**Product**
An electric nutrunner spindle for fixed stations: a servo motor with a gearhead and built-in torque measurement. It tightens one bolt of a group on engines and axles, beside others on a common plate.

**Who needs it**
- Assembly lines that tighten several bolts at once and record each torque.
- Maintenance crews who must exchange a spindle as one unit.

**Performance**
- Tightening torque: 130 N m, either direction.
- Run-down: six turns within 3 s.
- Duty: one bolt every 6 s, with torque rising over about 1.2 s.
- The torque reading must not depend on friction in the gearing.
- The output carries a 1 kg socket and holder and 196 N of thrust or side load.

**Size and mass**
- Neighbours stand in a row at 70 mm centres. One side of each tool is free for cables.
- Length: at most 520 mm, including the cable bend at the rear.
- Mass: at most 6.5 kg with leads and plugs.

**Must fit**
- Fixture: 40 mm locating bore and four M6 screws on a 68 mm circle.
- Sockets: 5/8 inch square drive, ISO 1174-2.
- Existing controller: 200 V three-phase, 0.4 kVA; 5 V for position feedback; 12 V supply and a 0 to 5 V input for torque.
- Controller cables: threaded circular connectors of size 18, with 6 contacts for power and 14 for position, and a bayonet connector of size 12 with 8 contacts for torque.

**Environment**
- Shop air up to 40 °C, with oil mist and splashes.

**Business**
- 300 a year.
- Premium product: reliability comes before price, but tooling must suit the volume.
- The maker is a precision machine shop that buys in electrical parts. It can pay for special cutters and a small die, but not for moulds or casting tools.

# The design

### What the bolt asks of the motor

Six turns in 3 s is 120 rpm. The 70 mm pitch leaves room for a 60 mm frame, and a 52 mm stator fits inside that. With a 27 mm rotor and a 100 mm stack I expect 0.64 N m continuously and 2.8 N m briefly, at up to 9,800 rpm. The peak means 24 kPa of shear in the air gap: 2.8 / (2π × 0.0135² × 0.1).

These figures bracket the gear ratio. Speed allows at most 9,800 / 120 = 81.7. Torque needs at least 130 / (2.8 × 0.86) = 54, taking 95% efficiency in each of three stages.

A complete catalogue motor would save work, but such motors commonly peak at about three times their rating. This job needs 2.32 / 0.64 = 3.6 times. I therefore buy a wound stator and a rotor and build the housing, keeping the usual 60 mm servo face: 50 mm pilot, M4 screws on a 70 mm circle, 11 mm shaft.

### Everything on one line

Motor, gears, torque sensor and output share one axis. An offset output would allow closer bolts, but it adds a gear pair and width that a 70 mm pitch doesn't require.

Planetary gears carry the torque in this diameter. Two stages could reach the ratio with 9-tooth suns in a 69-tooth ring. The last sun would then carry 15.8 N m on a 4.55 mm root, or about 850 MPa of shear. Three stages give 4.286 × 4.286 × 3.556 = 65.3. Their last sun has 27 teeth and a 17.15 mm root, which sees 39 MPa from its 38.5 N m.

### One ring for three stages

All stages run in one 69-tooth ring of module 0.7, so one broach cuts it in a single barrel. The first two stages have three 24-tooth planets with 8 mm faces. The last has four 21-tooth planets with 20 mm faces. I estimate 1,060 MPa on the last sun's flanks with even load; an 8 mm face there would raise it by √2.5 to about 1,680 MPa, above the roughly 1,500 MPa that case-hardened teeth bear lastingly.

Each last-stage pin carries 130 / (4 × 0.0168) = 1.9 kN. Overhung from a plate, a 6 mm pin would bend at about 970 MPa. The third carrier is therefore a cage that holds both pin ends, which brings bending to about 240 MPa. Second-stage pins carry 0.8 kN on a 4.6 mm lever, about 180 MPa, so plain plates with overhung pins serve the first two stages.

The second and third suns are separate pieces that float in splines in the preceding carriers. This lets them settle between their planets and share the load.

Gears are 16MnCr5, hobbed and case-hardened. Barrel and carriers are 42CrMo4 bar, tempered to 30 HRC. The ring is induction hardened under the second and third stages.

### Measuring torque without the gears' friction

Motor current includes gear friction. Gauges on the turning spindle would need slip rings or a radio link. Instead, the whole tool hangs from its mounting flange on a thin steel tube, which feels the reaction to the bolt.

The tube is 30 mm outside and 27 mm inside. At 130 N m its shear is 130,000 × 15 / 27,350 = 71 MPa, and a full bridge gives about 0.9 mV/V. Collar, tube and flange are one piece, so no joint lies beside the gauges. The split sheet cover is screwed to the front hub only and sealed softly at the rear, so it doesn't bypass the tube.

From 5 V the bridge gives only 4.5 mV. Sending that to the cabinet beside a motor cable invites noise, so a small amplifier box sits near the tool and raises it to 2 V about a 2.5 V midpoint.

### Where the reaction torque goes

The ring's reaction passes from the barrel through four M6 screws into the collar. At 17 N m each screw clamps with about 14 kN. With friction of 0.15 on a 34 mm radius the joint holds about 290 N m, against the motor's peak of 157 N m.

The block between motor and barrel passes on only the motor's own torque, 2.8 N m at most, and holds its weight. It can be aluminium, with M3 screws to the barrel, which saves mass.

### The output end

The spindle runs in a 6004 ball bearing in the collar and an HK2012 needle bearing in the mounting flange, 48.4 mm apart. A 196 N side load at the socket's cross hole puts 196 × 85.5 / 48.4 = 346 N on the needles. The ball bearing takes the thrust. The spindle's 16.4 mm neck carries 150 MPa of shear at 130 N m, and its square 130,000 / (0.208 × 15.88³) = 156 MPa. The cross hole's notch comes on top, and fatigue there is still to be worked out.

### Making 300 a year

Most pieces are turned or milled from bar. The ribbed motor housing is the main exception: 143 mm each makes 43 m of profile a year, worth a small extrusion die. It is then sawn, bored and tapped. The stator is 0.1 mm larger than its bore. Heating the housing by 150 K opens the bore by 0.18 mm, so the stator drops in.

Cover halves are laser-cut and formed sheet. There are no moulded or cast pieces of our own.

### Leads and sealing

Motor and encoder leads leave at the rear, and the torque lead leaves from the transducer cover. All run along the free side. Behind the motor, its two leads turn back in loops toward that side: standing upright, the motor lead's loop would reach about 82 mm from the axis, where the pitch leaves 35 mm. The motor lead bends there at a 39 mm radius, because a turn close behind the gland would be sharper than four times its 8 mm diameter. The motor lead has a plug inside the encoder cover and a loop of slack, so the cover comes off before the plug is pulled.

Lip seals close the motor shaft and spindle. A gasket closes the encoder cover, and silicone seals the transducer cover and its outlet.

### Assembly and service

The motor is built first. Carriers, suns and planets load into the barrel from the rear, between end washers and lock rings. A straight key reaches the M3 barrel screws through the empty M6 holes. The gauged tube receives the spindle and then the gearhead. The motor follows, with four M4 screws reached along its open corners, and the leads are clipped and tied last.

The M6 heads lie in the barrel's waist and need an angled key. I accept that awkward access to keep the frame at 60 mm.

### Check against the brief

- **130 N m:** not yet shown. The peak is 157 N m cold, alike in both directions, but I estimate 142 N m with warm magnets and seal drag, only 9% above the need. The hot torque must be measured, and the stack lengthened if it falls short. Gear life is to be tested.
- **Run-down:** to be tested. 150 rpm takes 2.4 s for six turns, leaving 0.6 s for a slow start and the stop.
- **Duty:** to be tested. A linear rise to 2.32 N m over 1.2 s in every 6 s is 0.60 N m rms, against 0.64 N m. Friction must fit in that small margin, so its share and the motor's rating in 40 °C air have to be worked out first.
- **Torque reading:** independent of gear friction. It still includes drag from the front needle bearing and seal, and calibration must cover this.
- **Socket and 196 N:** met by calculation, with 346 N on a needle bearing rated for several kilonewtons, and 196 N of thrust on a 6004 with a static rating of about 5 kN. The socket and holder, centred at the spindle's tip, add about 19 N there.
- **70 mm pitch:** met. The body is 60 mm across, and the leads with their rear loops stay within that width.
- **Length:** met, 451 mm over the gland and about 494 mm over the motor lead's bend behind it.
- **Mass:** 5.7 kg estimated; to be weighed.
- **Fixture, square and connectors:** met, with a 40 mm h7 pilot, four M6 threads on a 68 mm circle, a 15.88 mm square, and shells 18, 18 and 12 with 6, 14 and 8 contacts.
- **Controller:** the supply voltages and the torque signal fit. The motor's 8.3 A at 130 N m (2.32 / 0.28 N m/A) is to be tested on it.
- **Exchange as one unit:** met, by undoing four M6 fixture screws, two M4 screws at the amplifier's strap and three connectors.
- **40 °C, oil and splashes:** to be tested. I estimate 76 °C at the encoder cover. Metal that hot burns a hand in about a second, so hot-surface signs stand on the encoder cover's end and on the block's free side, and the exchange instructions call for heat-proof gloves until the spindle has cooled.
- **Cost:** not costed. Tooling stays within special cutters and one extrusion die.

The main weak spot is the missing clutch. At full speed the rotor stores an estimated 21 J, so I set the controller to start each run-down slowly, with limited torque, in case the bolt is already tight. A bolt that jams midway still stops the rotor from full speed; gears and spindle must be tested against that blow before release. Its peak torque must be calculated beforehand, also for the 290 N m flange joint; if any of them can't bear it, the drive needs a slipping clutch.

design.py (build123d, millimetres) builds the pieces and their assembly, and ends with product, the parts list, where each made piece names the folder of its shop programs. Its other words: bodies: what moves as one, the first standing still; joins: how the copies of a body hold; joints: a tree, each at 0 in the pose drawn; couples: gears, screws, belts and cables; cables: drawn only; order: each copy with the way it comes from, and how far; show: about six seconds of the product at work; stands: false if it is held, hung or bolted down; mounted: what a wall, door or bench holds; planet: wheels on a carrier; yearly: how many are made in a year; spec: the ratings, loads, sizes and flows of such a product; drives: what moves each axis; tools: tool points with their payload; tolerances: datums, sizes and fits that matter, by piece. Part 1 of 3:

FILE: design.py
"""Straight electric nutrunner spindle, 130 N m: servo motor, three planetary stages, reaction torque transducer."""

from math import acos, asin, cos, degrees, hypot, pi, radians, sin, sqrt, tan

from build123d import *


# Pieces on the tool's axis are built along z, which points to the drive square; their -x is the cable side.
# A turned profile is a list of corners (diameter, z) or (diameter, z, edge): edge > 0 is a chamfer, edge < 0 a radius.
FRAME, CORNERS_D = 60, 80
AXIS_HEIGHT = FRAME / 2
LEAD_IN, EDGE = 0.5, 0.3
SPIGOT_PLAY, SLIP, PRESS, DRIVE_FIT = 0.04, 0.1, 0.01, 0.03
CENTRE_D, CENTRE_DEPTH = 3, 2.6  # centre holes of the ground shafts
PITCH = {2.5: 0.45, 3: 0.5, 4: 0.7, 6: 1, 12: 1.5, 14: 1.5}
CLEARANCE = {2.5: 2.9, 3: 3.4, 4: 4.5, 6: 6.6}

# Standard parts. Bearings, needle cages, cups and seals: bore, outside, width
REAR_BEARING, FRONT_BEARING, PINION_BEARING, SPINDLE_BEARING = (10, 26, 8), (12, 28, 8), (20, 42, 12), (20, 42, 12)
NARROW_NEEDLES, WIDE_NEEDLES, SPINDLE_NEEDLES = (6, 9, 8), (6, 9, 10), (20, 26, 12)
NEEDLE_D, NEEDLE_COUNT = {6: 1.5, 20: 2}, {6: 10, 20: 26}
MOTOR_SEAL, SPINDLE_SEAL, SEAL_ROOM = (12, 22, 7), (20, 35, 7), 0.3
# Circlips to DIN 471 and 472: groove, thickness, lug, back, plier holes, gap
SHAFT_CLIP, BORE_CLIP, LOCK_RING = (19, 1.2, 4, 2.6, 2, 3.6), (44.5, 1.75, 5.9, 4.1, 2.5, 7.1), (50.5, 1.75, 6.4, 4.5, 2.5, 7.4)
CLIP_PLAY = 0.1
WAVE_D, WAVE_BORE, WAVE_T, WAVE_HIGH = 25.6, 21.4, 0.3, 1.1  # as fitted; it lies flat before the disc can reach the read head
KEY_W, KEY_L, KEY_SUNK, KEY_HUB = 4, 14, 2.5, 1.8  # DIN 6885
M3_LOCK_WASHER, M4_LOCK_WASHER = (3.1, 6.2, 0.8), (4.1, 7.6, 0.9)  # DIN 127 B, pressed flat

# Motor housing
MOTOR_SIDE, ARM_W, CORE_D, HOUSING_L = 58, 36, 57, 143
RIB_GROOVES = [(7, 1.2, 0.8), (11.2, 2, 2), (15.3, 2, 3.5)]  # from the middle, width, depth
TIE_HOLES = [(sx * 25.7, sy * 15) for sx in (1, -1) for sy in (1, -1)]
TIE_NOTCH_W, TIE_GRIP, TIE_THREAD = 7, 3, 8
CLAMP_SCREW_Z, CLAMP_SCREW_Y = 13, 14
HOUSING_FRONT_BORE = 50

# Stator and rotor
STATOR_D, STATOR_BORE, STACK_L, STACK_Z, SLOTS = 52, 28, 100, 22, 12
SHRINK_FIT = 0.1  # of the stator, so that the hot housing still grips it when the thermistor trips
STATOR_YOKE, TOOTH_W, SHOE_T, SLOT_MOUTH = 3, 3.6, 1.2, 1.6
COIL_W, COIL_R, COIL_END, COIL_LINER, STAR_RING_T = 8, (16.2, 22.3), 6, 0.1, 2
THERMISTOR_D, THERMISTOR_T, THERMISTOR_ANGLE = 3, 1.5, 194
ROTOR_D, ROTOR_BORE, MAGNET_T, POLES, POLE_GAP, BAND_W = 27, 18, 2.3, 8, 1.6, 6

# Motor flange: the usual 60 mm servo face
FLANGE_T, MOTOR_PILOT_D, MOTOR_PILOT_L, MOTOR_BOLT_CIRCLE = 7, 50, 3, 70
SPIGOT_L, FLANGE_BOSS_D, FLANGE_BOSS_L, FLANGE_SEAT_Z, FLANGE_LAND_D = 3, 35, 9, 0, 20

# Rear bracket, gasket and encoder cover
BRACKET_T, BRACKET_W, COVER_CORE_D, GASKET_T = 6, 40, 55, 0.5
BRACKET_BOSS_D, BRACKET_BOSS_L, BRACKET_SHAFT_D, COVER_SPIGOT_L = 33, 9, 11, 2
LEAD_HOLE_D, LEAD_HOLE, EARTH_HOLE, EARTH_THREAD = 6, (-20, 4), (-15.5, 13.5), 6.5
BUSH_D, BUSH_Y, BUSH_SLOT_W, BUSH_SLOT_DEPTH, BUSH_SLOT_END = 9.5, -6.5, 7, 4.5, -18
BUSH_ENDS = (-5, 11)
BUSH_SQUEEZE, BUSH_WAY, BUSH_BEND = 0.4, (5.2, 2.7), 3
COVER_L, COVER_FLANGE_T, COVER_ARM_W = 42.5, 5.5, 28
COVER_ROOT_R, BRACKET_ROOT_R = 4.2, 2.2
COVER_BORE, COVER_END_T = 50, 5.5
COVER_HOLES = [(sx * 16.8, sy * 25.2) for sx in (1, -1) for sy in (1, -1)]
GLAND_X, MOTOR_GLAND, BOX_GLAND, GLAND_THREAD_L, CLIP_SCREW_Z, CLIP_SCREW_Y = -17.5, 14, 12, 5.5, -33, -12.5
CLIP_THREAD = 4.8  # blind, so that the encoder stays sealed

# Encoder
POST_CIRCLE, POST_L, POST_STUD, POST_AF = 33, 12, 6, 5
HUB_BORE, HUB_D, HUB_BOSS_L, HUB_FLANGE_D, HUB_FLANGE_T, HUB_SCREW_Z, HUB_GAP = 8, 15, 5.5, 18, 1.5, 2.8, 0.8
HUB_SCREW_L, HUB_SCREW_ANGLE, POST_ANGLES = 4, 60, (0, 120, 240)
DISC_D, DISC_BORE, DISC_T = 25, 11, 1
ENCODER_BOARD_D, ENCODER_BOARD_BORE, ENCODER_BOARD_FLAT, BOARD_T, BOARD_HOLE_D = 41, 6, -17, 1.6, 2.7
READ_HEAD, READ_HEAD_AT, ENCODER_SOCKET = (5, 5, 2), (9, 0), (-8, 0)

# The motor lead's connector in the encoder cover: two rows of three contacts, 3 mm apart
CONNECTOR_W, CONNECTOR_H, CONNECTOR_WALL, SOCKET_L, PLUG_L, PLUG_NOSE = 10, 7.4, 1, 15, 9, 7
SOCKET_EAR_W, SOCKET_EAR_T, SOCKET_REACH, LATCH_W, LATCH_T, BARB_L = 6, 1.5, 8.5, 3, 0.8, 2

# Rotor shaft
MOTOR_SHAFT_D, MOTOR_SHAFT_END, KEY_AT = 11, 22, 13
ROTOR_COLLAR_D, ROTOR_COLLAR_L, REAR_SHOULDER_D, FRONT_SHOULDER_D, SHOULDER_L = 21, 4, 13, 15, 5
GLUE_GAP = 0.03

# Block and gear barrel
BLOCK_L, BARREL_D, BARREL_BOLT_CIRCLE = 51, 54, 65  # a straight key reaches the barrel's screws through the holes of its ears
BARREL_FLANGE_SIDE, BARREL_FLANGE_CORNERS_D, BARREL_FLANGE_T, WAIST_L = 56, 76, 4, 66
EAR_T, EAR_BOLT_CIRCLE, WAIST_R = 6, 68, 1.5
BARREL_SPIGOT_L, BLOCK_CHAMBER_D, BLOCK_SEAT_Z, RECESS_ROOM = 19, 36, 10, 0.5
MOTOR_THREAD, BARREL_THREAD = 10.5, 7

# Gearing: three stages in one ring, with narrow planets in the first two and wide ones in the third
MODULE, PRESSURE_ANGLE, THINNING, TOOTH_CASE = 0.7, 20, 0.04, 0.2
RING_TEETH, NARROW_TEETH, WIDE_TEETH = 69, 24, 21
SMALL_SUN_TEETH, LARGE_SUN_TEETH = RING_TEETH - 2 * NARROW_TEETH, RING_TEETH - 2 * WIDE_TEETH
NARROW_PLANETS, WIDE_PLANETS = 3, 4
NARROW_RATIO, WIDE_RATIO, STAGE_EFFICIENCY = 1 + RING_TEETH / SMALL_SUN_TEETH, 1 + RING_TEETH / LARGE_SUN_TEETH, 0.95
RATIO = NARROW_RATIO**2 * WIDE_RATIO
RING_TIP_D, RING_ROOT_D, RING_MOUTH_D, RING_SKIN = 47, MODULE * (RING_TEETH + 2.5), 48, 0.5
NARROW_FACE, WIDE_FACE, PLANET_HUB_D, PLANET_HUB_L = 8, 20, 12, 0.5
NARROW_L, WIDE_L, PLANET_BORE = NARROW_FACE + 2 * PLANET_HUB_L, WIDE_FACE + 2 * PLANET_HUB_L, NARROW_NEEDLES[1]
SIDE_PLAY, STACK_PLAY, SUN_PLAY = 0.1, 0.2, 0.4
WASHER_D, WASHER_T, END_WASHER_BORE = 47.8, 1, 20
# Each pin is pressed down to the floor of its seat; the hole in the floor lets the air out and a drift in
PIN_D, PIN_FIT, NARROW_PIN_L, WIDE_PIN_L, NARROW_SEAT, WIDE_SEAT = NARROW_NEEDLES[0], 0.02, 16, 35, 7.2, 8
PIN_HOLE_D, PIN_PILOT_D, UNREAMED, DRIFT_HOLE_D = PIN_D - PIN_FIT, 5.8, 0.5, 4
CARRIER_D, PLATE_T, CHEEK_T, CAGE_PLATE_T, CHEEK_BORE = 46, 8.2, 6, 11.5, 21
WINDOW_W, WINDOW_R, WINDOW_FLOOR = 20, 3.2, 5
STUB_OVER, STUB_UNDER, STUB_ROOM = 0.6, 1.2, 0.3  # a sun's teeth, turned down, are the spline in its carrier: on diameter, from the pitch circle
SPLINE_MODULE, SPLINE_TEETH, SPLINE_L, SPLINE_NECK_D, SPLINE_NECK_L, NECK_R = 0.6, 30, 10, 16.4, 10.5, 1.25
SPLINE_D, SPLINE_BORE = SPLINE_MODULE * (SPLINE_TEETH + 2), SPLINE_MODULE * (SPLINE_TEETH - 2)
SPLINE_ROOT_D = SPLINE_MODULE * (SPLINE_TEETH + 2.5)

# Input pinion
COUPLING_D, COUPLING_DEPTH, CHIP_ROOM_D, CHIP_ROOM_W, COUPLING_GAP, CLIP_LAND = 25, 18, 15, 2.5, 1.5, 3.2
PINION_D, NECK_D = MODULE * (SMALL_SUN_TEETH + 2), 12.8
KEYWAY_TOP = MOTOR_SHAFT_D / 2 + KEY_HUB

# Torsion tube: collar, gauge section and mounting flange are one piece, so that no joint lies beside the gauges
COLLAR_D, COLLAR_L, COLLAR_CHAMFER = 59, 16, 1
COLLAR_SPIGOT_D, COLLAR_SPIGOT_L, COLLAR_SEAT, COLLAR_RELIEF_D = 51, 9, 8, 36
GAUGE_D, GAUGE_BORE, GAUGE_Z, GAUGE_L, GAUGE_R, REAR_HUB_D = 30, 27, 6, 18, 2, 46
STEPS = [(54, 33), (57, 35)]  # diameter, where it starts
MOUNT_Z, MOUNT_T = 36, 6
PILOT_D, PILOT_L = 40, 6
FOIL, TERMINAL = (8, 6, 0.2), (8, 7, 0.2)  # gauge and its solder terminal: long, wide, thick

# Transducer cover and cable outlet
SHELL_D, SHELL_T, SHELL_Z, SHELL_L, SEAM_W, BEAD_D = 51, 1.5, 1.5, 30.7, 1.2, 52
SHELL_BORE = SHELL_D - 2 * SHELL_T
SHELL_SCREW_Z, SHELL_SCREW_ANGLES, SHELL_THREAD = 27.6, [15, 135, 225, 345], 5.5
BUTTON_D, SCREW_BEAD_D, BEAD_T = 4.7, 7, 0.5
SADDLE_Z, SADDLE_L, SADDLE_W, SADDLE_FACE, SADDLE_R = 4, 27, 22, 30, 1.5
OUTLET_Z, OUTLET_L, OUTLET_W, OUTLET_T, RIDGE_W, RIDGE_H, OUTLET_R = 18.5, 22, 21, 11.5, 8.6, 3, 2.5
OUTLET_SCREWS, OUTLET_AXIS, SLEEVE_D, SLEEVE_L = 14.6, 6.3, 9.5, 17.5
# The block's two screws draw its seat down on the sleeve, which lies on the saddle's pad and grips the lead
OUTLET_SEAT_D, OUTLET_DEPTH, SLEEVE_SUNK, LEAD_SUNK, PAD_W, PAD_H = 9, 15, 7, 8, 8.6, 2
WIRE_HOLE_D, WIRE_HOLE_X, WIRE_SLEEVE = 6, 2, (5, 7)  # the sleeve's bore and length

# Spindle; the square is the 5/8 inch drive of ISO 1174-2
SQUARE, SQUARE_CORNERS_D, SQUARE_X, CROSS_HOLE_D, CROSS_HOLE_SINK, CROSS_HOLE_X, SQUARE_ANGLE = 15.88, 19.6, 205, 4.2, 5.4, 214.5, 45
TIP_X, TIP_CHAMFER, SPINDLE_SHOULDER_D, SPINDLE_SHOULDER_L = CROSS_HOLE_X + 8.5, 3, 23, 4

# Preamplifier: built standing on z = 0, its receptacle toward +x
BOX_L, BOX_W, BOX_H, BOX_CORNER_R, BOX_TOP_R, PORT_Z = 47, 28, 34, 3, 2, 18
VENT_SCREW_AT = (-9, -11)  # beside and below the gland
BOX_END_T, BOX_SIDE_T, BOX_TOP_T, BOX_POCKET_R, LID_T = 6, 2, 4, 4.2, 2.5
RECEPTACLE_REAR_D, RECEPTACLE_BORE, RECEPTACLE_DEPTH = 17.5, 18, 7  # rear body of an MS3112, shell 12, and its hole
LID_HOLES = [(x, side * y) for x, y in ((20, 6.5), (-20, 5.5)) for side in (1, -1)]  # the lid fits one way only
LID_THREAD, LID_SINK_D, BOSS_D, BOSS_H, BOSSES = 6.5, 5.8, 6, 3, [(-13, -7.5), (13, 7.5)]
PREAMP_BOARD = (34, 23, 3.5)  # long, wide, corner radius
BRIDGE_SOCKET, OUTPUT_SOCKET = (-13, 3), (13, -3)
RECEPTACLE_SIDE, RECEPTACLE_T, RECEPTACLE_SCREWS, RECEPTACLE_D, RECEPTACLE_L = 26, 1.6, 20.6, 19, 14  # MS3112, shell 12
STRAP_X, STRAP_W, STRAP_T, STRAP_R, STRAP_PLAY, FOOT_L, FOOT_HOLE_D, FOOT_HOLE_Y = -11, 10, 1.2, 1.2, 0.2, 11, 4.5, 22
BOX_AT, BOX_TURN = (43, -63.5), 30

# Leads, clips and plugs
MOTOR_LEAD_D, ENCODER_LEAD_D, SENSOR_LEAD_D, MOTOR_GLAND_L = 8, 7.5, 6.5, 29
CLIP_T, CLIP_W, CLAMP_OFFSET, CLAMP_TURN, CLIP_OFFSET, TERMINAL_T = 1, 11, 10, 10, 10, 0.8
CLIP_LOOP, CLAMP_LOOP = 7.2, (7.6, 15)  # drawn shut by their screws, they squeeze the leads
TIE_X, TIE_W, TIE_T, TIE_BUNDLE = -79, 4.8, 1, (-36, -11, 11.5)  # the bundle's outer face, bottom and top
NUT_D, PLUG_BARREL_D, INSERT_D, BUSHING_D = 34.2, 24, 21, 13  # shell 18 of MIL-DTL-5015
CONTACT_L, BUSHING_GRIP = 10, 0.3  # length of the contacts; how far the saddles draw a bushing into its lead
MOTOR_PLUG_AT, MOTOR_PLUG_TURN, MOTOR_PLUG_ROLL = (-28, -143.5), -18.5, 33
ENCODER_PLUG_AT, ENCODER_PLUG_TURN, ENCODER_PLUG_ROLL = (0, -110), -34, 15
SPLIT_SHELL_D, SPLIT_SHELL_L, SPLIT_SCREWS, SPLIT_EAR, SPLIT_CLAMP_L = 30.5, 35.5, (11, 21), 4.5, 6
SPLIT_LIP, SPLIT_LIP_ARC, SPLIT_POCKET_W = 0.6, 8, 7
ARM_T, SADDLE_SCREWS, SADDLE_EAR, SADDLE_SCREW_Z = 3.6, 12.5, 6, 3.7
MOTOR_BUSHING = [(0, 8, 13), (0, 0, 13), (0, -6, 13), (0.5, -13, 13), (2, -22, 13)]  # aside, along, diameter
ENCODER_BUSHING = [(0, 12, 15), (0, 0, 15), (0, -10, 15), (-1.5, -24, 13.5), (-5.5, -43, 12)]
PHASE_WIRE_D, PHASE_BEND, BUNDLE_D, BRIDGE_WIRE_D, DRAIN_WIRE_D = 1.6, 6.4, 2, 0.4, 1.5
ENCODER_BUNDLE_D = 2.4  # seven cores of 0.8
BARREL_PLATE = (87, 29, 104, 162)  # station, length, arc, angle
BLOCK_PLATE, MOTOR_PLATE = (30, 34, 19, 0), (-34, 47, 17, -8)  # station, length, width, height
LABEL_T = 0.2
SIGN_W, COVER_SIGN_Y, BLOCK_SIGN_Y = 18, 8, -20  # hot-surface signs: beside the gland, and below the block's rating plate, where the lowest 2.5 mm, drawn flat, is pressed round the block's corner

# Stations along the tool, from the face between motor and block
FLANGE_X = -FLANGE_T
HOUSING_X = FLANGE_X - HOUSING_L
BRACKET_X = HOUSING_X - BRACKET_T
COVER_X = BRACKET_X - GASKET_T
STACK_X = HOUSING_X + STACK_Z
REAR_BEARING_X, FRONT_BEARING_X = HOUSING_X, FLANGE_X + FLANGE_SEAT_Z - FRONT_BEARING[2]
POST_X = BRACKET_X - COVER_SPIGOT_L
HUB_X = POST_X - HUB_GAP
HUB_L = HUB_BOSS_L + HUB_FLANGE_T + DISC_T + LEAD_IN
PINION_X = MOTOR_PILOT_L + COUPLING_GAP
BARREL_X = BLOCK_L - BARREL_SPIGOT_L
WAIST_Z = BARREL_SPIGOT_L + BARREL_FLANGE_T
BARREL_L = WAIST_Z + WAIST_L + EAR_T
COLLAR_X = BARREL_X + BARREL_L
TUBE_X = COLLAR_X + COLLAR_L
TUBE_L = MOUNT_Z + MOUNT_T + PILOT_L
COLLAR_SPIGOT_Z, COLLAR_SEAT_Z = -COLLAR_L - COLLAR_SPIGOT_L, COLLAR_SEAT - COLLAR_L
SPINDLE_BEARING_X = TUBE_X + COLLAR_SEAT_Z - SPINDLE_BEARING[2]
SPINDLE_SEAL_Z = TUBE_L - SPINDLE_SEAL[2] - SEAL_ROOM
SPINDLE_NEEDLES_Z = SPINDLE_SEAL_Z - SEAL_ROOM - SPINDLE_NEEDLES[2]
RING_X = 37.4  # where the ring's teeth start
FIRST_PLANET_X = RING_X + STACK_PLAY
FIRST_CARRIER_X = FIRST_PLANET_X + NARROW_L + SIDE_PLAY
SECOND_PLANET_X = FIRST_CARRIER_X + PLATE_T + STACK_PLAY
SECOND_CARRIER_X = SECOND_PLANET_X + NARROW_L + SIDE_PLAY
THIRD_CARRIER_X = SECOND_CARRIER_X + PLATE_T + STACK_PLAY
THIRD_PLANET_X = THIRD_CARRIER_X + CHEEK_T + SIDE_PLAY
WINDOW_L = WIDE_L + 2 * SIDE_PLAY
CAGE_L, CAGE_PLATE_X = CHEEK_T + WINDOW_L + CAGE_PLATE_T, THIRD_CARRIER_X + CHEEK_T + WINDOW_L
RING_END_X = THIRD_CARRIER_X + CAGE_L + STACK_PLAY
SPINDLE_X = CAGE_PLATE_X - STACK_PLAY  # its end keeps the third sun off the cage
PINION_L = FIRST_CARRIER_X - SUN_PLAY - PINION_X
SECOND_SUN_L, THIRD_SUN_L = SECOND_CARRIER_X - SUN_PLAY - FIRST_CARRIER_X, SPINDLE_X - SUN_PLAY - SECOND_CARRIER_X

# Turned profiles, rear to front
BRACKET_OUTSIDE = [(COVER_BORE - SLIP, -COVER_SPIGOT_L, LEAD_IN), (COVER_BORE - SLIP, 0), (CORNERS_D, 0), (CORNERS_D, BRACKET_T), (STATOR_D - SPIGOT_PLAY, BRACKET_T),
                   (STATOR_D - SPIGOT_PLAY, BRACKET_T + SPIGOT_L, LEAD_IN), (BRACKET_BOSS_D, BRACKET_T + SPIGOT_L), (BRACKET_BOSS_D, BRACKET_T + BRACKET_BOSS_L, LEAD_IN)]
BRACKET_INSIDE = [(BRACKET_SHAFT_D, -COVER_SPIGOT_L), (BRACKET_SHAFT_D, BRACKET_T - WAVE_HIGH), (REAR_BEARING[1], BRACKET_T - WAVE_HIGH), (REAR_BEARING[1], BRACKET_T + BRACKET_BOSS_L, LEAD_IN)]
HOUSING_OUTSIDE = [(CORNERS_D, 0), (CORNERS_D, HOUSING_L)]
HOUSING_INSIDE = [(STATOR_D, 0, LEAD_IN), (STATOR_D, STACK_Z + STACK_L), (HOUSING_FRONT_BORE, STACK_Z + STACK_L), (HOUSING_FRONT_BORE, HOUSING_L)]
FLANGE_OUTSIDE = [(FLANGE_BOSS_D, -FLANGE_BOSS_L, LEAD_IN), (FLANGE_BOSS_D, -SPIGOT_L), (HOUSING_FRONT_BORE - SPIGOT_PLAY, -SPIGOT_L, LEAD_IN), (HOUSING_FRONT_BORE - SPIGOT_PLAY, 0),
                  (CORNERS_D, 0), (CORNERS_D, FLANGE_T), (MOTOR_PILOT_D - SPIGOT_PLAY, FLANGE_T), (MOTOR_PILOT_D - SPIGOT_PLAY, FLANGE_T + MOTOR_PILOT_L, LEAD_IN)]
MOTOR_SEAL_Z = FLANGE_T + MOTOR_PILOT_L - MOTOR_SEAL[2] - SEAL_ROOM
FLANGE_INSIDE = [(FRONT_BEARING[1], -FLANGE_BOSS_L, LEAD_IN), (FRONT_BEARING[1], FLANGE_SEAT_Z), (FLANGE_LAND_D, FLANGE_SEAT_Z), (FLANGE_LAND_D, MOTOR_SEAL_Z),
                 (MOTOR_SEAL[1], MOTOR_SEAL_Z), (MOTOR_SEAL[1], FLANGE_T + MOTOR_PILOT_L, LEAD_IN)]
REAR_SEAT_D, FRONT_SEAT_D, PINION_SEAT_D, SPINDLE_SEAT_D = (size[0] + PRESS for size in (REAR_BEARING, FRONT_BEARING, PINION_BEARING, SPINDLE_BEARING))
REAR_SHOULDER_X, STACK_END_X = REAR_BEARING_X + REAR_BEARING[2], STACK_X + STACK_L
SHAFT_OUTSIDE = [(HUB_BORE - GLUE_GAP, HUB_X - HUB_L, LEAD_IN), (HUB_BORE - GLUE_GAP, HUB_X), (REAR_SEAT_D, HUB_X, EDGE), (REAR_SEAT_D, REAR_SHOULDER_X),
                 (REAR_SHOULDER_D, REAR_SHOULDER_X, EDGE), (REAR_SHOULDER_D, REAR_SHOULDER_X + SHOULDER_L), (ROTOR_BORE - GLUE_GAP, REAR_SHOULDER_X + SHOULDER_L, LEAD_IN),
                 (ROTOR_BORE - GLUE_GAP, STACK_END_X), (ROTOR_COLLAR_D, STACK_END_X), (ROTOR_COLLAR_D, STACK_END_X + ROTOR_COLLAR_L, EDGE), (FRONT_SHOULDER_D, STACK_END_X + ROTOR_COLLAR_L),
                 (FRONT_SHOULDER_D, FRONT_BEARING_X, EDGE), (FRONT_SEAT_D, FRONT_BEARING_X), (FRONT_SEAT_D, MOTOR_PILOT_L), (MOTOR_SHAFT_D - SPIGOT_PLAY, PINION_X),
                 (MOTOR_SHAFT_D - SPIGOT_PLAY, MOTOR_SHAFT_END, LEAD_IN)]
SHAFT_INSIDE = [(CENTRE_D, HUB_X - HUB_L), (0, HUB_X - HUB_L + CENTRE_DEPTH), (0, MOTOR_SHAFT_END - CENTRE_DEPTH), (CENTRE_D, MOTOR_SHAFT_END)]
HUB_OUTSIDE = [(HUB_D, 0, EDGE), (HUB_D, HUB_BOSS_L), (HUB_FLANGE_D, HUB_BOSS_L), (HUB_FLANGE_D, HUB_BOSS_L + HUB_FLANGE_T), (DISC_BORE - SPIGOT_PLAY, HUB_BOSS_L + HUB_FLANGE_T), (DISC_BORE - SPIGOT_PLAY, HUB_L, EDGE)]
HUB_INSIDE = [(HUB_BORE, 0, EDGE), (HUB_BORE, HUB_L)]
BLOCK_OUTSIDE = [(CORNERS_D, 0), (CORNERS_D, BLOCK_L)]
BLOCK_INSIDE = [(MOTOR_PILOT_D, 0, LEAD_IN), (MOTOR_PILOT_D, MOTOR_PILOT_L + RECESS_ROOM), (BLOCK_CHAMBER_D, MOTOR_PILOT_L + RECESS_ROOM), (BLOCK_CHAMBER_D, BLOCK_SEAT_Z),
                (PINION_BEARING[1], BLOCK_SEAT_Z), (PINION_BEARING[1], BARREL_X - RECESS_ROOM, LEAD_IN), (BARREL_D, BARREL_X - RECESS_ROOM), (BARREL_D, BLOCK_L, LEAD_IN)]
PINION_SEAT_Z = BLOCK_SEAT_Z - PINION_X
PINION_NECK_Z, PINION_TEETH_Z = PINION_SEAT_Z + PINION_BEARING[2] + CLIP_LAND, FIRST_PLANET_X - PINION_X
PINION_OUTSIDE = [(COUPLING_D, 0, LEAD_IN), (COUPLING_D, PINION_SEAT_Z, EDGE), (PINION_SEAT_D, PINION_SEAT_Z), (PINION_SEAT_D, PINION_NECK_Z, EDGE),
                  (NECK_D, PINION_NECK_Z, -NECK_R), (NECK_D, PINION_TEETH_Z, -NECK_R), (PINION_D, PINION_TEETH_Z), (PINION_D, PINION_L, LEAD_IN)]
PINION_INSIDE = [(MOTOR_SHAFT_D, 0, LEAD_IN), (MOTOR_SHAFT_D, COUPLING_DEPTH), (0, COUPLING_DEPTH), (0, PINION_L)]
BARREL_OUTSIDE = [(BARREL_D - SPIGOT_PLAY, 0, LEAD_IN), (BARREL_D - SPIGOT_PLAY, BARREL_SPIGOT_L), (BARREL_FLANGE_CORNERS_D, BARREL_SPIGOT_L), (BARREL_FLANGE_CORNERS_D, WAIST_Z),
                  (BARREL_D, WAIST_Z, -WAIST_R), (BARREL_D, WAIST_Z + WAIST_L, -WAIST_R), (CORNERS_D, WAIST_Z + WAIST_L), (CORNERS_D, BARREL_L)]
BARREL_RECESS_Z = BARREL_L - COLLAR_SPIGOT_L - RECESS_ROOM
BARREL_INSIDE = [(RING_MOUTH_D, 0, LEAD_IN), (RING_MOUTH_D, RING_X - BARREL_X), (RING_TIP_D, RING_X - BARREL_X), (RING_TIP_D, RING_END_X - BARREL_X), (RING_MOUTH_D, RING_END_X - BARREL_X),
                 (RING_MOUTH_D, BARREL_RECESS_Z), (COLLAR_SPIGOT_D, BARREL_RECESS_Z), (COLLAR_SPIGOT_D, BARREL_L, LEAD_IN)]
PLATE_OUTSIDE = [(CARRIER_D, 0, EDGE), (CARRIER_D, PLATE_T, EDGE)]
CAGE_OUTSIDE = [(CARRIER_D, 0, LEAD_IN), (CARRIER_D, CAGE_L, LEAD_IN)]
CAGE_INSIDE = [(CHEEK_BORE, 0, LEAD_IN), (CHEEK_BORE, CHEEK_T + WINDOW_L / 2), (SPLINE_BORE, CHEEK_T + WINDOW_L / 2), (SPLINE_BORE, CAGE_L, LEAD_IN)]
TUBE_OUTSIDE = [(COLLAR_SPIGOT_D - SPIGOT_PLAY, COLLAR_SPIGOT_Z, LEAD_IN), (COLLAR_SPIGOT_D - SPIGOT_PLAY, -COLLAR_L), (CORNERS_D, -COLLAR_L), (CORNERS_D, EAR_T - COLLAR_L), (COLLAR_D, EAR_T - COLLAR_L),
                (COLLAR_D, 0, COLLAR_CHAMFER), (REAR_HUB_D, 0), (REAR_HUB_D, GAUGE_Z), (GAUGE_D, GAUGE_Z, -GAUGE_R), (GAUGE_D, GAUGE_Z + GAUGE_L, -GAUGE_R), (SHELL_BORE, GAUGE_Z + GAUGE_L),
                (SHELL_BORE, STEPS[0][1]), STEPS[0], (STEPS[0][0], STEPS[1][1]), STEPS[1], (STEPS[1][0], MOUNT_Z), (CORNERS_D, MOUNT_Z), (CORNERS_D, MOUNT_Z + MOUNT_T),
                (PILOT_D, MOUNT_Z + MOUNT_T), (PILOT_D, TUBE_L, LEAD_IN)]
NEEDLE_SEAT_D = SPINDLE_NEEDLES[1] - DRIVE_FIT
TUBE_INSIDE = [(SPINDLE_BEARING[1], COLLAR_SPIGOT_Z, LEAD_IN), (SPINDLE_BEARING[1], COLLAR_SEAT_Z), (COLLAR_RELIEF_D, COLLAR_SEAT_Z), (COLLAR_RELIEF_D, COLLAR_SEAT_Z + 1), (GAUGE_BORE, COLLAR_SEAT_Z + 1),
               (GAUGE_BORE, SPINDLE_NEEDLES_Z - 1), (NEEDLE_SEAT_D, SPINDLE_NEEDLES_Z - 1), (NEEDLE_SEAT_D, SPINDLE_SEAL_Z, EDGE), (SPINDLE_SEAL[1], SPINDLE_SEAL_Z), (SPINDLE_SEAL[1], TUBE_L, LEAD_IN)]
SPINDLE_D, SPINDLE_L = SPINDLE_BEARING[0], TIP_X - SPINDLE_X
SPINDLE_SHOULDER_Z, SPINDLE_RACE_END_Z = TUBE_X + COLLAR_SEAT_Z - SPINDLE_X, TUBE_X + TUBE_L + 2 - SPINDLE_X
SPINDLE_OUTSIDE = [(SPLINE_D, 0, LEAD_IN), (SPLINE_D, SPLINE_L), (SPLINE_NECK_D, SPLINE_L, -NECK_R), (SPLINE_NECK_D, SPLINE_L + SPLINE_NECK_L, -NECK_R), (SPINDLE_SEAT_D, SPLINE_L + SPLINE_NECK_L, EDGE),
                   (SPINDLE_SEAT_D, SPINDLE_SHOULDER_Z), (SPINDLE_SHOULDER_D, SPINDLE_SHOULDER_Z), (SPINDLE_SHOULDER_D, SPINDLE_SHOULDER_Z + SPINDLE_SHOULDER_L, LEAD_IN),
                   (SPINDLE_D, SPINDLE_SHOULDER_Z + SPINDLE_SHOULDER_L), (SPINDLE_D, SPINDLE_RACE_END_Z), (SQUARE_CORNERS_D, SPINDLE_RACE_END_Z + 1), (SQUARE_CORNERS_D, SPINDLE_L, TIP_CHAMFER)]
SPINDLE_INSIDE = [(CENTRE_D, 0), (0, CENTRE_DEPTH), (0, SPINDLE_L - CENTRE_DEPTH), (CENTRE_D, SPINDLE_L)]

# Grooves: diameter of the floor, start, width
BLOCK_GROOVE = (BORE_CLIP[0], BLOCK_SEAT_Z + PINION_BEARING[2], BORE_CLIP[1] + CLIP_PLAY)
PINION_GROOVE = (SHAFT_CLIP[0], PINION_SEAT_Z + PINION_BEARING[2], SHAFT_CLIP[1] + CLIP_PLAY)
CHIP_ROOM = (CHIP_ROOM_D, COUPLING_DEPTH - CHIP_ROOM_W, CHIP_ROOM_W)
LOCK_GROOVES = [(LOCK_RING[0], x - BARREL_X, LOCK_RING[1] + CLIP_PLAY) for x in (RING_X - WASHER_T - LOCK_RING[1] - CLIP_PLAY, RING_END_X + WASHER_T)]
COLLAR_GROOVE = (BORE_CLIP[0], SPINDLE_BEARING_X - TUBE_X - BORE_CLIP[1] - CLIP_PLAY, BORE_CLIP[1] + CLIP_PLAY)
SPINDLE_GROOVE = (SHAFT_CLIP[0], SPINDLE_BEARING_X - SPINDLE_X - SHAFT_CLIP[1] - CLIP_PLAY, SHAFT_CLIP[1] + CLIP_PLAY)

UP, DOWN = (Align.CENTER, Align.CENTER, Align.MIN), (Align.CENTER, Align.CENTER, Align.MAX)


# ---------------------------------------------------------------- sketches


def polar(radius, angle):
    return radius * cos(radians(angle)), radius * sin(radians(angle))


def on_circle(diameter, angles=(45, 135, 225, 315)):
    return [polar(diameter / 2, angle) for angle in angles]


def evenly(count):
    return [k * 360 / count for k in range(count)]


def pin_holes(teeth, count):
    return on_circle(MODULE * (RING_TEETH - teeth), evenly(count))


NARROW_PINS, WIDE_PINS = pin_holes(NARROW_TEETH, NARROW_PLANETS), pin_holes(WIDE_TEETH, WIDE_PLANETS)
POST_HOLES = on_circle(POST_CIRCLE, POST_ANGLES)


def outline(outside, inside=None):
    """Half section as (radius, z, radius of the arc that ends there), with its square corners chamfered or rounded."""
    corners = outside + (inside or [(0, outside[0][1]), (0, outside[-1][1])])[::-1]
    spots, points = [Vector(c[0] / 2, c[1]) for c in corners], []
    for k, (corner, spot) in enumerate(zip(corners, spots)):
        edge = corner[2] if len(corner) > 2 else 0
        if edge:
            before, after = (spot + (other - spot).normalized() * abs(edge) for other in (spots[k - 1], spots[(k + 1) % len(spots)]))
            points += [(before.X, before.Y, 0), (after.X, after.Y, max(-edge, 0))]
        else:
            points.append((spot.X, spot.Y, 0))
    return points


def half_section(outside, inside=None):
    points = outline(outside, inside)
    with BuildSketch(Plane.XZ) as section:
        with BuildLine():
            for start, end in zip(points, points[1:] + points[:1]):
                if end[2]:
                    RadiusArc(start[:2], end[:2], end[2])
                else:
                    Line(start[:2], end[:2])
        make_face()
    return section.sketch


def groove_section(groove, open_to):
    floor, start, width = groove
    with BuildSketch(Plane.XZ) as section:
        with Locations(((floor + open_to) / 4, start + width / 2)):
            Rectangle(abs(floor - open_to) / 2, width)
    return section.sketch


def square_outline(side=FRAME, corners=CORNERS_D):
    with BuildSketch() as square:
        Rectangle(side, side)
        Circle(corners / 2, mode=Mode.INTERSECT)
    return square.sketch


def cross_outline(top_w, core_d, root_r):
    """The motor's cross: side arms and top arms on a round core."""
    with BuildSketch() as cross:
        Circle(core_d / 2)
        Rectangle(MOTOR_SIDE, ARM_W)
        Rectangle(top_w, MOTOR_SIDE)
        fillet([v for v in cross.vertices() if hypot(v.X, v.Y) < core_d / 2 + 0.1], root_r)
    return cross.sketch


def bracket_outline():
    with BuildSketch() as plate:
        Rectangle(MOTOR_SIDE, ARM_W)
        Rectangle(BRACKET_W, MOTOR_SIDE)
        fillet([v for v in plate.vertices() if hypot(v.X, v.Y) < MOTOR_SIDE / 2], BRACKET_ROOT_R)
    return plate.sketch


def housing_outline():
    with BuildSketch() as profile:
        Circle(CORE_D / 2)
        Rectangle(MOTOR_SIDE, ARM_W)
        Rectangle(ARM_W, MOTOR_SIDE)
        for middle, width, depth in RIB_GROOVES:
            with GridLocations(2 * middle, MOTOR_SIDE, 2, 2):
                RectangleRounded(width, 2 * depth, 0.4, mode=Mode.SUBTRACT)
    return profile.sketch


def tie_notches(open_corner=False):
    """Room for the heads of the housing's screws, open to the sides."""
    with BuildSketch() as notches:
        for x, y in TIE_HOLES:
            with Locations((x + TIE_NOTCH_W / 2 * x / abs(x), y + open_corner * TIE_NOTCH_W / 2 * y / abs(y))):
                if open_corner:
                    RectangleRounded(2 * TIE_NOTCH_W - 1, 2 * TIE_NOTCH_W - 1, TIE_NOTCH_W / 2 - 0.5)
                else:
                    SlotOverall(2 * TIE_NOTCH_W, TIE_NOTCH_W)
    return notches.sketch


def bush_slot():
    with BuildSketch() as slot:
        with Locations((BUSH_SLOT_END, BUSH_Y)):
            SlotOverall(MOTOR_SIDE / 3, BUSH_SLOT_W)
    return Pos(-MOTOR_SIDE / 6, 0) * slot.sketch


def tooth_flank(module, count, thinning, root_d, tip_d, steps=2):
    """One involute flank from root to tip, as (radius, degrees from the tooth's middle)."""
    alpha = radians(PRESSURE_ANGLE)
    base, involute = module * count * cos(alpha) / 2, lambda a: tan(a) - a
    half = (pi / 2 - thinning / module) / count + involute(alpha)
    start = max(base, root_d / 2)
    radii = [start + (tip_d / 2 - start) * (k / steps) ** 1.3 for k in range(steps + 1)]
    flank = [(r, degrees(half - involute(acos(base / r)))) for r in radii]
    return [(root_d / 2, flank[0][1])] * (start > root_d / 2) + flank


def toothed(count, flank, turn=0):
    edges = []
    for middle in (turn + k * 360 / count for k in range(count)):
        rising, falling = ([polar(r, middle + side * a) for r, a in flank] for side in (-1, 1))
        edges += [Edge.make_three_point_arc(*side[-3:]) for side in (rising, falling)]
        edges += [Edge.make_line(*side[:2]) for side in (rising, falling) if len(side) > 3]
        edges += [Edge.make_line(rising[-1], falling[-1]), Edge.make_line(falling[0], polar(flank[0][0], middle + 360 / count - flank[0][1]))]
    with BuildSketch() as wheel:
        add(Face(Wire(edges)))
    return wheel.sketch


def tooth_gaps(module, count, z):
    """What the hob takes from a blank, drawn at height z."""
    tip_d = module * (count + 2.1)
    with BuildSketch(Plane.XY.offset(z)) as gaps:
        Circle(tip_d / 2 + module)
        add(toothed(count, tooth_flank(module, count, THINNING, module * (count - 2.5), tip_d)), mode=Mode.SUBTRACT)
    return gaps.sketch


def stub_broach(teeth):
    return MODULE, teeth, 0, MODULE * teeth - STUB_UNDER - 0.2, MODULE * teeth + STUB_OVER + STUB_ROOM


RING_BROACH = (MODULE, RING_TEETH, -THINNING, RING_TIP_D - 0.2, RING_ROOT_D)
SPLINE_BROACH = (SPLINE_MODULE, SPLINE_TEETH, 0, SPLINE_BORE - 0.2, SPLINE_ROOT_D)
RING_TURN, THIRD_SUN_TURN, SPLINE_TURN = 180 / RING_TEETH, 180 / LARGE_SUN_TEETH, SQUARE_ANGLE


def knurled(diameter, count, depth, z):
    with BuildSketch(Plane.XY.offset(z)) as knurl:
        Polygon(*[polar(diameter / 2 - cut, (k + part) * 360 / count) for k in range(count) for part, cut in ((-0.2, 0), (0.2, 0), (0.5, depth))], align=None)
    return knurl.sketch


def shell_section(z, outer_d=SHELL_D):
    """The cover's half on the cable side."""
    with BuildSketch(Plane.XY.offset(z)) as section:
        with BuildLine():
            for r in (SHELL_BORE / 2, outer_d / 2):
                CenterArc((0, 0), r, 180 - SHELL_ARC / 2, SHELL_ARC)
            for angle in (180 - SHELL_ARC / 2, 180 + SHELL_ARC / 2):
                Line(polar(SHELL_BORE / 2, angle), polar(outer_d / 2, angle))
        make_face()
    return section.sketch


SHELL_ARC = 180 - 2 * degrees(asin(SEAM_W / SHELL_D))


def patch(diameter, thickness, arc):
    """Section of a foil that lies on a cylinder, its middle on +x."""
    with BuildSketch() as section:
        with BuildLine():
            for r in (diameter / 2, diameter / 2 + thickness):
                CenterArc((0, 0), r, -arc / 2, arc)
            for angle in (-arc / 2, arc / 2):
                Line(polar(diameter / 2, angle), polar(diameter / 2 + thickness, angle))
        make_face()
    return section.sketch


def bores(spots, diameter, z):
    with BuildSketch(Plane.XY.offset(z)) as circles:
        with Locations(*spots):
            Circle(diameter / 2)
    return circles.sketch


def cable_side(y, z, distance=MOTOR_SIDE / 2):
    """A plane on the side that the leads run along, facing out."""
    return Plane((-distance, y, z), x_dir=(0, 0, 1), z_dir=(-1, 0, 0))


def radial(angle, radius, z):
    return Plane((*polar(radius, angle), z), x_dir=(0, 0, 1), z_dir=(*polar(1, angle), 0))


# ---------------------------------------------------------------- motor


def make_encoder_cover():
    with BuildPart() as cover:
        extrude(bracket_outline(), -COVER_FLANGE_T)
        extrude(cross_outline(COVER_ARM_W, COVER_CORE_D, COVER_ROOT_R), -COVER_L)
        Cylinder(COVER_BORE / 2, COVER_L - COVER_END_T, align=DOWN, mode=Mode.SUBTRACT)
        extrude(bores(COVER_HOLES, CLEARANCE[2.5], 0), -COVER_FLANGE_T, mode=Mode.SUBTRACT)
        extrude(bores([(GLAND_X, 0)], MOTOR_GLAND, -COVER_L), COVER_END_T, mode=Mode.SUBTRACT)  # M14 x 1.5 for the gland
        with Locations(cable_side(CLIP_SCREW_Y, CLIP_SCREW_Z)):
            Hole(3 / 2, CLIP_THREAD)
    return cover.part


def make_cover_gasket():
    with BuildPart() as gasket:
        extrude(bracket_outline(), GASKET_T)
        Hole(COVER_BORE / 2 + SLIP)
        extrude(bores(COVER_HOLES, 2.5, 0), GASKET_T, mode=Mode.SUBTRACT)
    return gasket.part


def make_rear_bracket():
    with BuildPart() as bracket:
        revolve(half_section(BRACKET_OUTSIDE, BRACKET_INSIDE), Axis.Z)
        extrude(bracket_outline(), MOTOR_SIDE, both=True, mode=Mode.INTERSECT)
        extrude(tie_notches(open_corner=True), BRACKET_T - TIE_GRIP, mode=Mode.SUBTRACT)
        extrude(bush_slot(), BUSH_SLOT_DEPTH, both=True, mode=Mode.SUBTRACT)
        extrude(bores(TIE_HOLES, CLEARANCE[3], 0), BRACKET_T, mode=Mode.SUBTRACT)
        extrude(bores(COVER_HOLES, 2.5, 0), BRACKET_T, mode=Mode.SUBTRACT)
        extrude(bores(POST_HOLES, 2.5, -COVER_SPIGOT_L), POST_STUD + 1, mode=Mode.SUBTRACT)
        extrude(bores([EARTH_HOLE], 3, -COVER_SPIGOT_L), EARTH_THREAD, mode=Mode.SUBTRACT)
        with Locations(LEAD_HOLE):
            Hole(LEAD_HOLE_D / 2)
    return bracket.part


def make_motor_housing():
    with BuildPart() as housing:
        extrude(housing_outline(), HOUSING_L)
        revolve(half_section(HOUSING_OUTSIDE, HOUSING_INSIDE), Axis.Z, mode=Mode.INTERSECT)
        extrude(bores(TIE_HOLES, 3, 0), TIE_THREAD, mode=Mode.SUBTRACT)
        extrude(bores(TIE_HOLES, 3, HOUSING_L), -TIE_THREAD, mode=Mode.SUBTRACT)
        with Locations(cable_side(CLAMP_SCREW_Y, CLAMP_SCREW_Z)):
            Hole(4 / 2, MOTOR_SIDE / 4)
    return housing.part


def make_motor_flange():
    with BuildPart() as flange:
        revolve(half_section(FLANGE_OUTSIDE, FLANGE_INSIDE), Axis.Z)
        extrude(square_outline(corners=2 * FRAME), FRAME, both=True, mode=Mode.INTERSECT)
        extrude(Pos(Z=TIE_GRIP) * tie_notches(), FLANGE_T - TIE_GRIP, mode=Mode.SUBTRACT)
        extrude(bores(TIE_HOLES, CLEARANCE[3], 0), TIE_GRIP, mode=Mode.SUBTRACT)
        with Locations(*on_circle(MOTOR_BOLT_CIRCLE)):
            Hole(CLEARANCE[4] / 2)
    return flange.part


def make_rotor_shaft():
    """Its origin is the motor's mounting face"""
    with BuildPart() as shaft:
        revolve(half_section(SHAFT_OUTSIDE, SHAFT_INSIDE), Axis.Z)
        with BuildSketch(radial(0, MOTOR_SHAFT_D / 2, KEY_AT)):
            SlotOverall(KEY_L, KEY_W)
        extrude(amount=-KEY_SUNK, mode=Mode.SUBTRACT)
    return shaft.part


def make_encoder_hub():
    with BuildPart() as hub:
        revolve(half_section(HUB_OUTSIDE, HUB_INSIDE), Axis.Z)
        with Locations(radial(0, HUB_D / 2, HUB_SCREW_Z)):
            Hole(3 / 2, HUB_D / 2)
    return hub.part


def make_encoder_board():
    with BuildPart() as board:
        with BuildSketch():
            Circle(ENCODER_BOARD_D / 2)
            with Locations((ENCODER_BOARD_FLAT, 0)):  # way for the motor's wires
                Rectangle(ENCODER_BOARD_D, ENCODER_BOARD_D, align=(Align.MAX, Align.CENTER), mode=Mode.SUBTRACT)
            Circle(ENCODER_BOARD_BORE / 2, mode=Mode.SUBTRACT)
            with Locations(*POST_HOLES):
                Circle(BOARD_HOLE_D / 2, mode=Mode.SUBTRACT)
        extrude(amount=BOARD_T)
    return board.part


def make_stator():
    with BuildPart() as stator:
        with BuildSketch():
            Circle((STATOR_D + SHRINK_FIT) / 2)
            Circle(STATOR_D / 2 - STATOR_YOKE, mode=Mode.SUBTRACT)
            Circle(STATOR_BORE / 2 + SHOE_T)
            with PolarLocations(STATOR_D / 3, SLOTS):
                Rectangle(STATOR_D / 4, TOOTH_W)
            with PolarLocations(STATOR_BORE / 2, SLOTS, 180 / SLOTS):
                Rectangle(3 * SHOE_T, SLOT_MOUTH, mode=Mode.SUBTRACT)
            Circle(STATOR_BORE / 2, mode=Mode.SUBTRACT)
        extrude(amount=STACK_L)
        chamfer([edge for edge in stator.edges().filter_by(GeomType.CIRCLE) if edge.radius > STATOR_D / 2 - 1], EDGE)
    return stator.part


def make_stator_windings():
    with BuildPart() as windings:
        with BuildSketch(*[radial(k * 360 / SLOTS, COIL_R[0], STACK_L / 2) for k in range(SLOTS)]):
            SlotOverall(STACK_L + 2 * COIL_END, COIL_W)
            Rectangle(STACK_L + 2 * COIL_LINER, TOOTH_W + 2 * COIL_LINER, mode=Mode.SUBTRACT)
        extrude(amount=COIL_R[1] - COIL_R[0])
        with BuildSketch(Plane.XY.offset(1 - COIL_END)):  # the ring that joins the coils in star
            Circle(COIL_R[1] - LEAD_IN)
            Circle(COIL_R[0] + LEAD_IN, mode=Mode.SUBTRACT)
        extrude(amount=-STAR_RING_T)
    return windings.part


def make_rotor():
    with BuildPart() as rotor:
        revolve(half_section([(ROTOR_D, 0), (ROTOR_D, STACK_L)], [(ROTOR_BORE, 0, LEAD_IN), (ROTOR_BORE, STACK_L, LEAD_IN)]), Axis.Z)
        with Locations((0, 0, STACK_L / 4 + BAND_W / 4), (0, 0, 3 * STACK_L / 4 - BAND_W / 4)):  # gaps between the magnets, bridged by three bands
            with PolarLocations(ROTOR_D / 2, POLES):
                Box(2 * MAGNET_T, POLE_GAP, STACK_L / 2 - 1.5 * BAND_W, mode=Mode.SUBTRACT)
    return rotor.part

# ---------------------------------------------------------------- gearhead


def make_block():
    with BuildPart() as block:
        revolve(half_section(BLOCK_OUTSIDE, BLOCK_INSIDE), Axis.Z)
        extrude(square_outline(corners=2 * FRAME), BLOCK_L, mode=Mode.INTERSECT)
        revolve(groove_section(BLOCK_GROOVE, BLOCK_CHAMBER_D), Axis.Z, mode=Mode.SUBTRACT)
        extrude(bores(on_circle(MOTOR_BOLT_CIRCLE), 4, 0), MOTOR_THREAD, mode=Mode.SUBTRACT)
        extrude(bores(on_circle(BARREL_BOLT_CIRCLE), 3, BLOCK_L), -BARREL_THREAD, mode=Mode.SUBTRACT)
    return block.part


def make_input_pinion():
    with BuildPart() as pinion:
        revolve(half_section(PINION_OUTSIDE, PINION_INSIDE), Axis.Z)
        revolve(groove_section(PINION_GROOVE, COUPLING_D), Axis.Z, mode=Mode.SUBTRACT)
        revolve(groove_section(CHIP_ROOM, 0), Axis.Z, mode=Mode.SUBTRACT)
        Box(KEYWAY_TOP, KEY_W, COUPLING_DEPTH, align=(Align.MIN, Align.CENTER, Align.MIN), mode=Mode.SUBTRACT)
        extrude(tooth_gaps(MODULE, SMALL_SUN_TEETH, PINION_L), PINION_TEETH_Z - NECK_R - PINION_L, mode=Mode.SUBTRACT)
    return pinion.part


def make_gear_barrel():
    with BuildPart() as barrel:
        revolve(half_section(BARREL_OUTSIDE, BARREL_INSIDE), Axis.Z)
        for side, z, length in ((BARREL_FLANGE_SIDE, BARREL_SPIGOT_L, BARREL_FLANGE_T), (FRAME, BARREL_L - EAR_T, EAR_T)):
            with BuildSketch(Plane.XY.offset(z)):
                Circle(CORNERS_D)
                Rectangle(side, side, mode=Mode.SUBTRACT)
            extrude(amount=length, mode=Mode.SUBTRACT)
        extrude(toothed(RING_TEETH, tooth_flank(*RING_BROACH), RING_TURN), BARREL_L, dir=(0, 0, 1), mode=Mode.SUBTRACT)
        for groove in LOCK_GROOVES:
            revolve(groove_section(groove, CARRIER_D), Axis.Z, mode=Mode.SUBTRACT)
        extrude(bores(on_circle(BARREL_BOLT_CIRCLE), CLEARANCE[3], BARREL_SPIGOT_L), BARREL_FLANGE_T, mode=Mode.SUBTRACT)
        extrude(bores(on_circle(EAR_BOLT_CIRCLE), CLEARANCE[6], BARREL_L), -EAR_T, mode=Mode.SUBTRACT)
    return barrel.part


def planet_profile(teeth, face):
    """A low hub at each end keeps the teeth off the carrier."""
    tip_d, front, length = MODULE * (teeth + 2), PLANET_HUB_L + face, face + 2 * PLANET_HUB_L
    outside = [(PLANET_HUB_D, 0), (PLANET_HUB_D, PLANET_HUB_L), (tip_d, PLANET_HUB_L, EDGE), (tip_d, front, EDGE), (PLANET_HUB_D, front), (PLANET_HUB_D, length)]
    return outside, [(PLANET_BORE, 0, EDGE), (PLANET_BORE, length, EDGE)]


def make_planet(teeth, face):
    with BuildPart() as planet:
        revolve(half_section(*planet_profile(teeth, face)), Axis.Z)
        extrude(tooth_gaps(MODULE, teeth, PLANET_HUB_L), face, mode=Mode.SUBTRACT)
    return planet.part


def make_narrow_planet():
    return make_planet(NARROW_TEETH, NARROW_FACE)


def make_wide_planet():
    return make_planet(WIDE_TEETH, WIDE_FACE)


def sun_profile(teeth, length):
    stub_d, tip_d = MODULE * teeth + STUB_OVER, MODULE * (teeth + 2)
    return [(stub_d, 0, EDGE), (stub_d, PLATE_T), (tip_d, PLATE_T), (tip_d, length, LEAD_IN)]


def make_sun(teeth, length):
    """It floats in the spline of the carrier that drives it, so that its planets share the load"""
    with BuildPart() as sun:
        revolve(half_section(sun_profile(teeth, length)), Axis.Z)
        extrude(tooth_gaps(MODULE, teeth, 0), length, mode=Mode.SUBTRACT)
    return sun.part


def make_second_sun():
    return make_sun(SMALL_SUN_TEETH, SECOND_SUN_L)


def make_third_sun():
    return make_sun(LARGE_SUN_TEETH, THIRD_SUN_L)


def make_pin_seat(depth):
    """What is taken out for one pin, from its mouth at z = 0."""
    with BuildPart() as seat:
        Cylinder(PIN_HOLE_D / 2, depth - UNREAMED, align=UP)
        Cylinder(PIN_PILOT_D / 2, depth, align=UP)
        Cylinder(DRIFT_HOLE_D / 2, CAGE_PLATE_T, align=UP)
    return seat.part


def plate_inside(sun_teeth):
    return [(MODULE * sun_teeth - STUB_UNDER, z, EDGE) for z in (0, PLATE_T)]


def make_plate_carrier(sun_teeth, sun_turn=0):
    """A plate with overhung pins behind and the next stage's sun in front"""
    seat = make_pin_seat(NARROW_SEAT)
    with BuildPart() as carrier:
        revolve(half_section(PLATE_OUTSIDE, plate_inside(sun_teeth)), Axis.Z)
        extrude(toothed(sun_teeth, tooth_flank(*stub_broach(sun_teeth)), sun_turn), PLATE_T, dir=(0, 0, 1), mode=Mode.SUBTRACT)
        with Locations(*NARROW_PINS):
            add(seat, mode=Mode.SUBTRACT)
            Cone(PIN_D / 2 + EDGE, PIN_D / 2 - EDGE, 2 * EDGE, align=UP, mode=Mode.SUBTRACT)
    return carrier.part


def make_first_carrier():
    return make_plate_carrier(SMALL_SUN_TEETH)


def make_second_carrier():
    return make_plate_carrier(LARGE_SUN_TEETH, THIRD_SUN_TURN)


def carrier_windows(angles):
    with BuildSketch(*[radial(angle, WINDOW_FLOOR, CHEEK_T + WINDOW_L / 2) for angle in angles]) as windows:
        RectangleRounded(WINDOW_L, WINDOW_W, WINDOW_R)
    return windows.sketch


def make_third_carrier():
    """A cage that holds each pin at both ends: it slides through the cheek and the needles, and is pressed only into the plate"""
    seat = make_pin_seat(WIDE_SEAT)
    with BuildPart() as carrier:
        revolve(half_section(CAGE_OUTSIDE, CAGE_INSIDE), Axis.Z)
        extrude(carrier_windows(evenly(WIDE_PLANETS)), CARRIER_D / 2, mode=Mode.SUBTRACT)
        extrude(toothed(SPLINE_TEETH, tooth_flank(*SPLINE_BROACH), SPLINE_TURN), CAGE_L, dir=(0, 0, 1), mode=Mode.SUBTRACT)
        with Locations(*WIDE_PINS):
            Cylinder(PIN_D / 2, CHEEK_T, align=UP, mode=Mode.SUBTRACT)
            Cone(PIN_D / 2 + EDGE, PIN_D / 2 - EDGE, 2 * EDGE, align=UP, mode=Mode.SUBTRACT)
            with Locations((0, 0, CHEEK_T + WINDOW_L)):
                add(seat, mode=Mode.SUBTRACT)
    return carrier.part


def make_washer(bore, diameter, thickness):
    with BuildPart() as washer:
        Cylinder(diameter / 2, thickness, align=UP)
        Hole(bore / 2)
    return washer.part


def make_end_washer():
    return make_washer(END_WASHER_BORE, WASHER_D, WASHER_T)


# ---------------------------------------------------------------- transducer and output


def make_torsion_tube():
    with BuildPart() as tube:
        revolve(half_section(TUBE_OUTSIDE, TUBE_INSIDE), Axis.Z)
        extrude(square_outline(corners=2 * FRAME), TUBE_L, both=True, mode=Mode.INTERSECT)
        revolve(groove_section(COLLAR_GROOVE, COLLAR_RELIEF_D), Axis.Z, mode=Mode.SUBTRACT)
        extrude(bores(on_circle(EAR_BOLT_CIRCLE), 6, -COLLAR_L), EAR_T, mode=Mode.SUBTRACT)
        extrude(bores(on_circle(EAR_BOLT_CIRCLE), 6, MOUNT_Z), MOUNT_T, mode=Mode.SUBTRACT)  # M6 for the fixture
        with Locations(*[radial(angle, SHELL_BORE / 2, SHELL_SCREW_Z) for angle in SHELL_SCREW_ANGLES]):
            Hole(2.5 / 2, SHELL_THREAD)
    return tube.part


def make_spindle():
    with BuildPart() as spindle:
        revolve(half_section(SPINDLE_OUTSIDE, SPINDLE_INSIDE), Axis.Z)
        revolve(groove_section(SPINDLE_GROOVE, SPINDLE_SHOULDER_D), Axis.Z, mode=Mode.SUBTRACT)
        extrude(tooth_gaps(SPLINE_MODULE, SPLINE_TEETH, 0), SPLINE_L + NECK_R, mode=Mode.SUBTRACT)
        with BuildSketch(Plane.XY.offset(SQUARE_X - SPINDLE_X)):
            Circle(SPINDLE_D)
            Rectangle(SQUARE, SQUARE, mode=Mode.SUBTRACT)
        extrude(amount=TIP_X - SQUARE_X, mode=Mode.SUBTRACT)
        with Locations(*[radial(angle, SQUARE / 2, CROSS_HOLE_X - SPINDLE_X) for angle in (90, 270)]):
            CounterSinkHole(CROSS_HOLE_D / 2, CROSS_HOLE_SINK / 2, SQUARE, 90)
    return spindle.part


def cover_screw_angles(outlet):
    return SHELL_SCREW_ANGLES[1:3] if outlet else [180 - SHELL_SCREW_ANGLES[0], 180 + SHELL_SCREW_ANGLES[0]]


def make_transducer_cover(outlet=False):
    """Half of the cover; it is screwed to the front hub only, so that it carries no torque."""
    with BuildPart() as cover:
        extrude(shell_section(0), SHELL_L, dir=(0, 0, 1))
        with Locations(*[radial(angle, SHELL_D / 2, SHELL_SCREW_Z - SHELL_Z) for angle in cover_screw_angles(outlet)]):
            Hole(CLEARANCE[2.5] / 2, 2 * SHELL_T)
        if outlet:
            with Locations(cable_side(0, OUTLET_Z + WIRE_HOLE_X - SHELL_Z, SHELL_D / 2)):
                Hole(WIRE_HOLE_D / 2, 2 * SHELL_T)
    return cover.part


def make_outlet_cover():
    return make_transducer_cover(outlet=True)


def saddle_outline():
    with BuildSketch() as profile:
        RectangleRounded(2 * SADDLE_FACE, SADDLE_W, SADDLE_R)
        Circle(SHELL_D / 2, mode=Mode.SUBTRACT)
        split(bisect_by=Plane.YZ, keep=Keep.BOTTOM)
    return profile.sketch
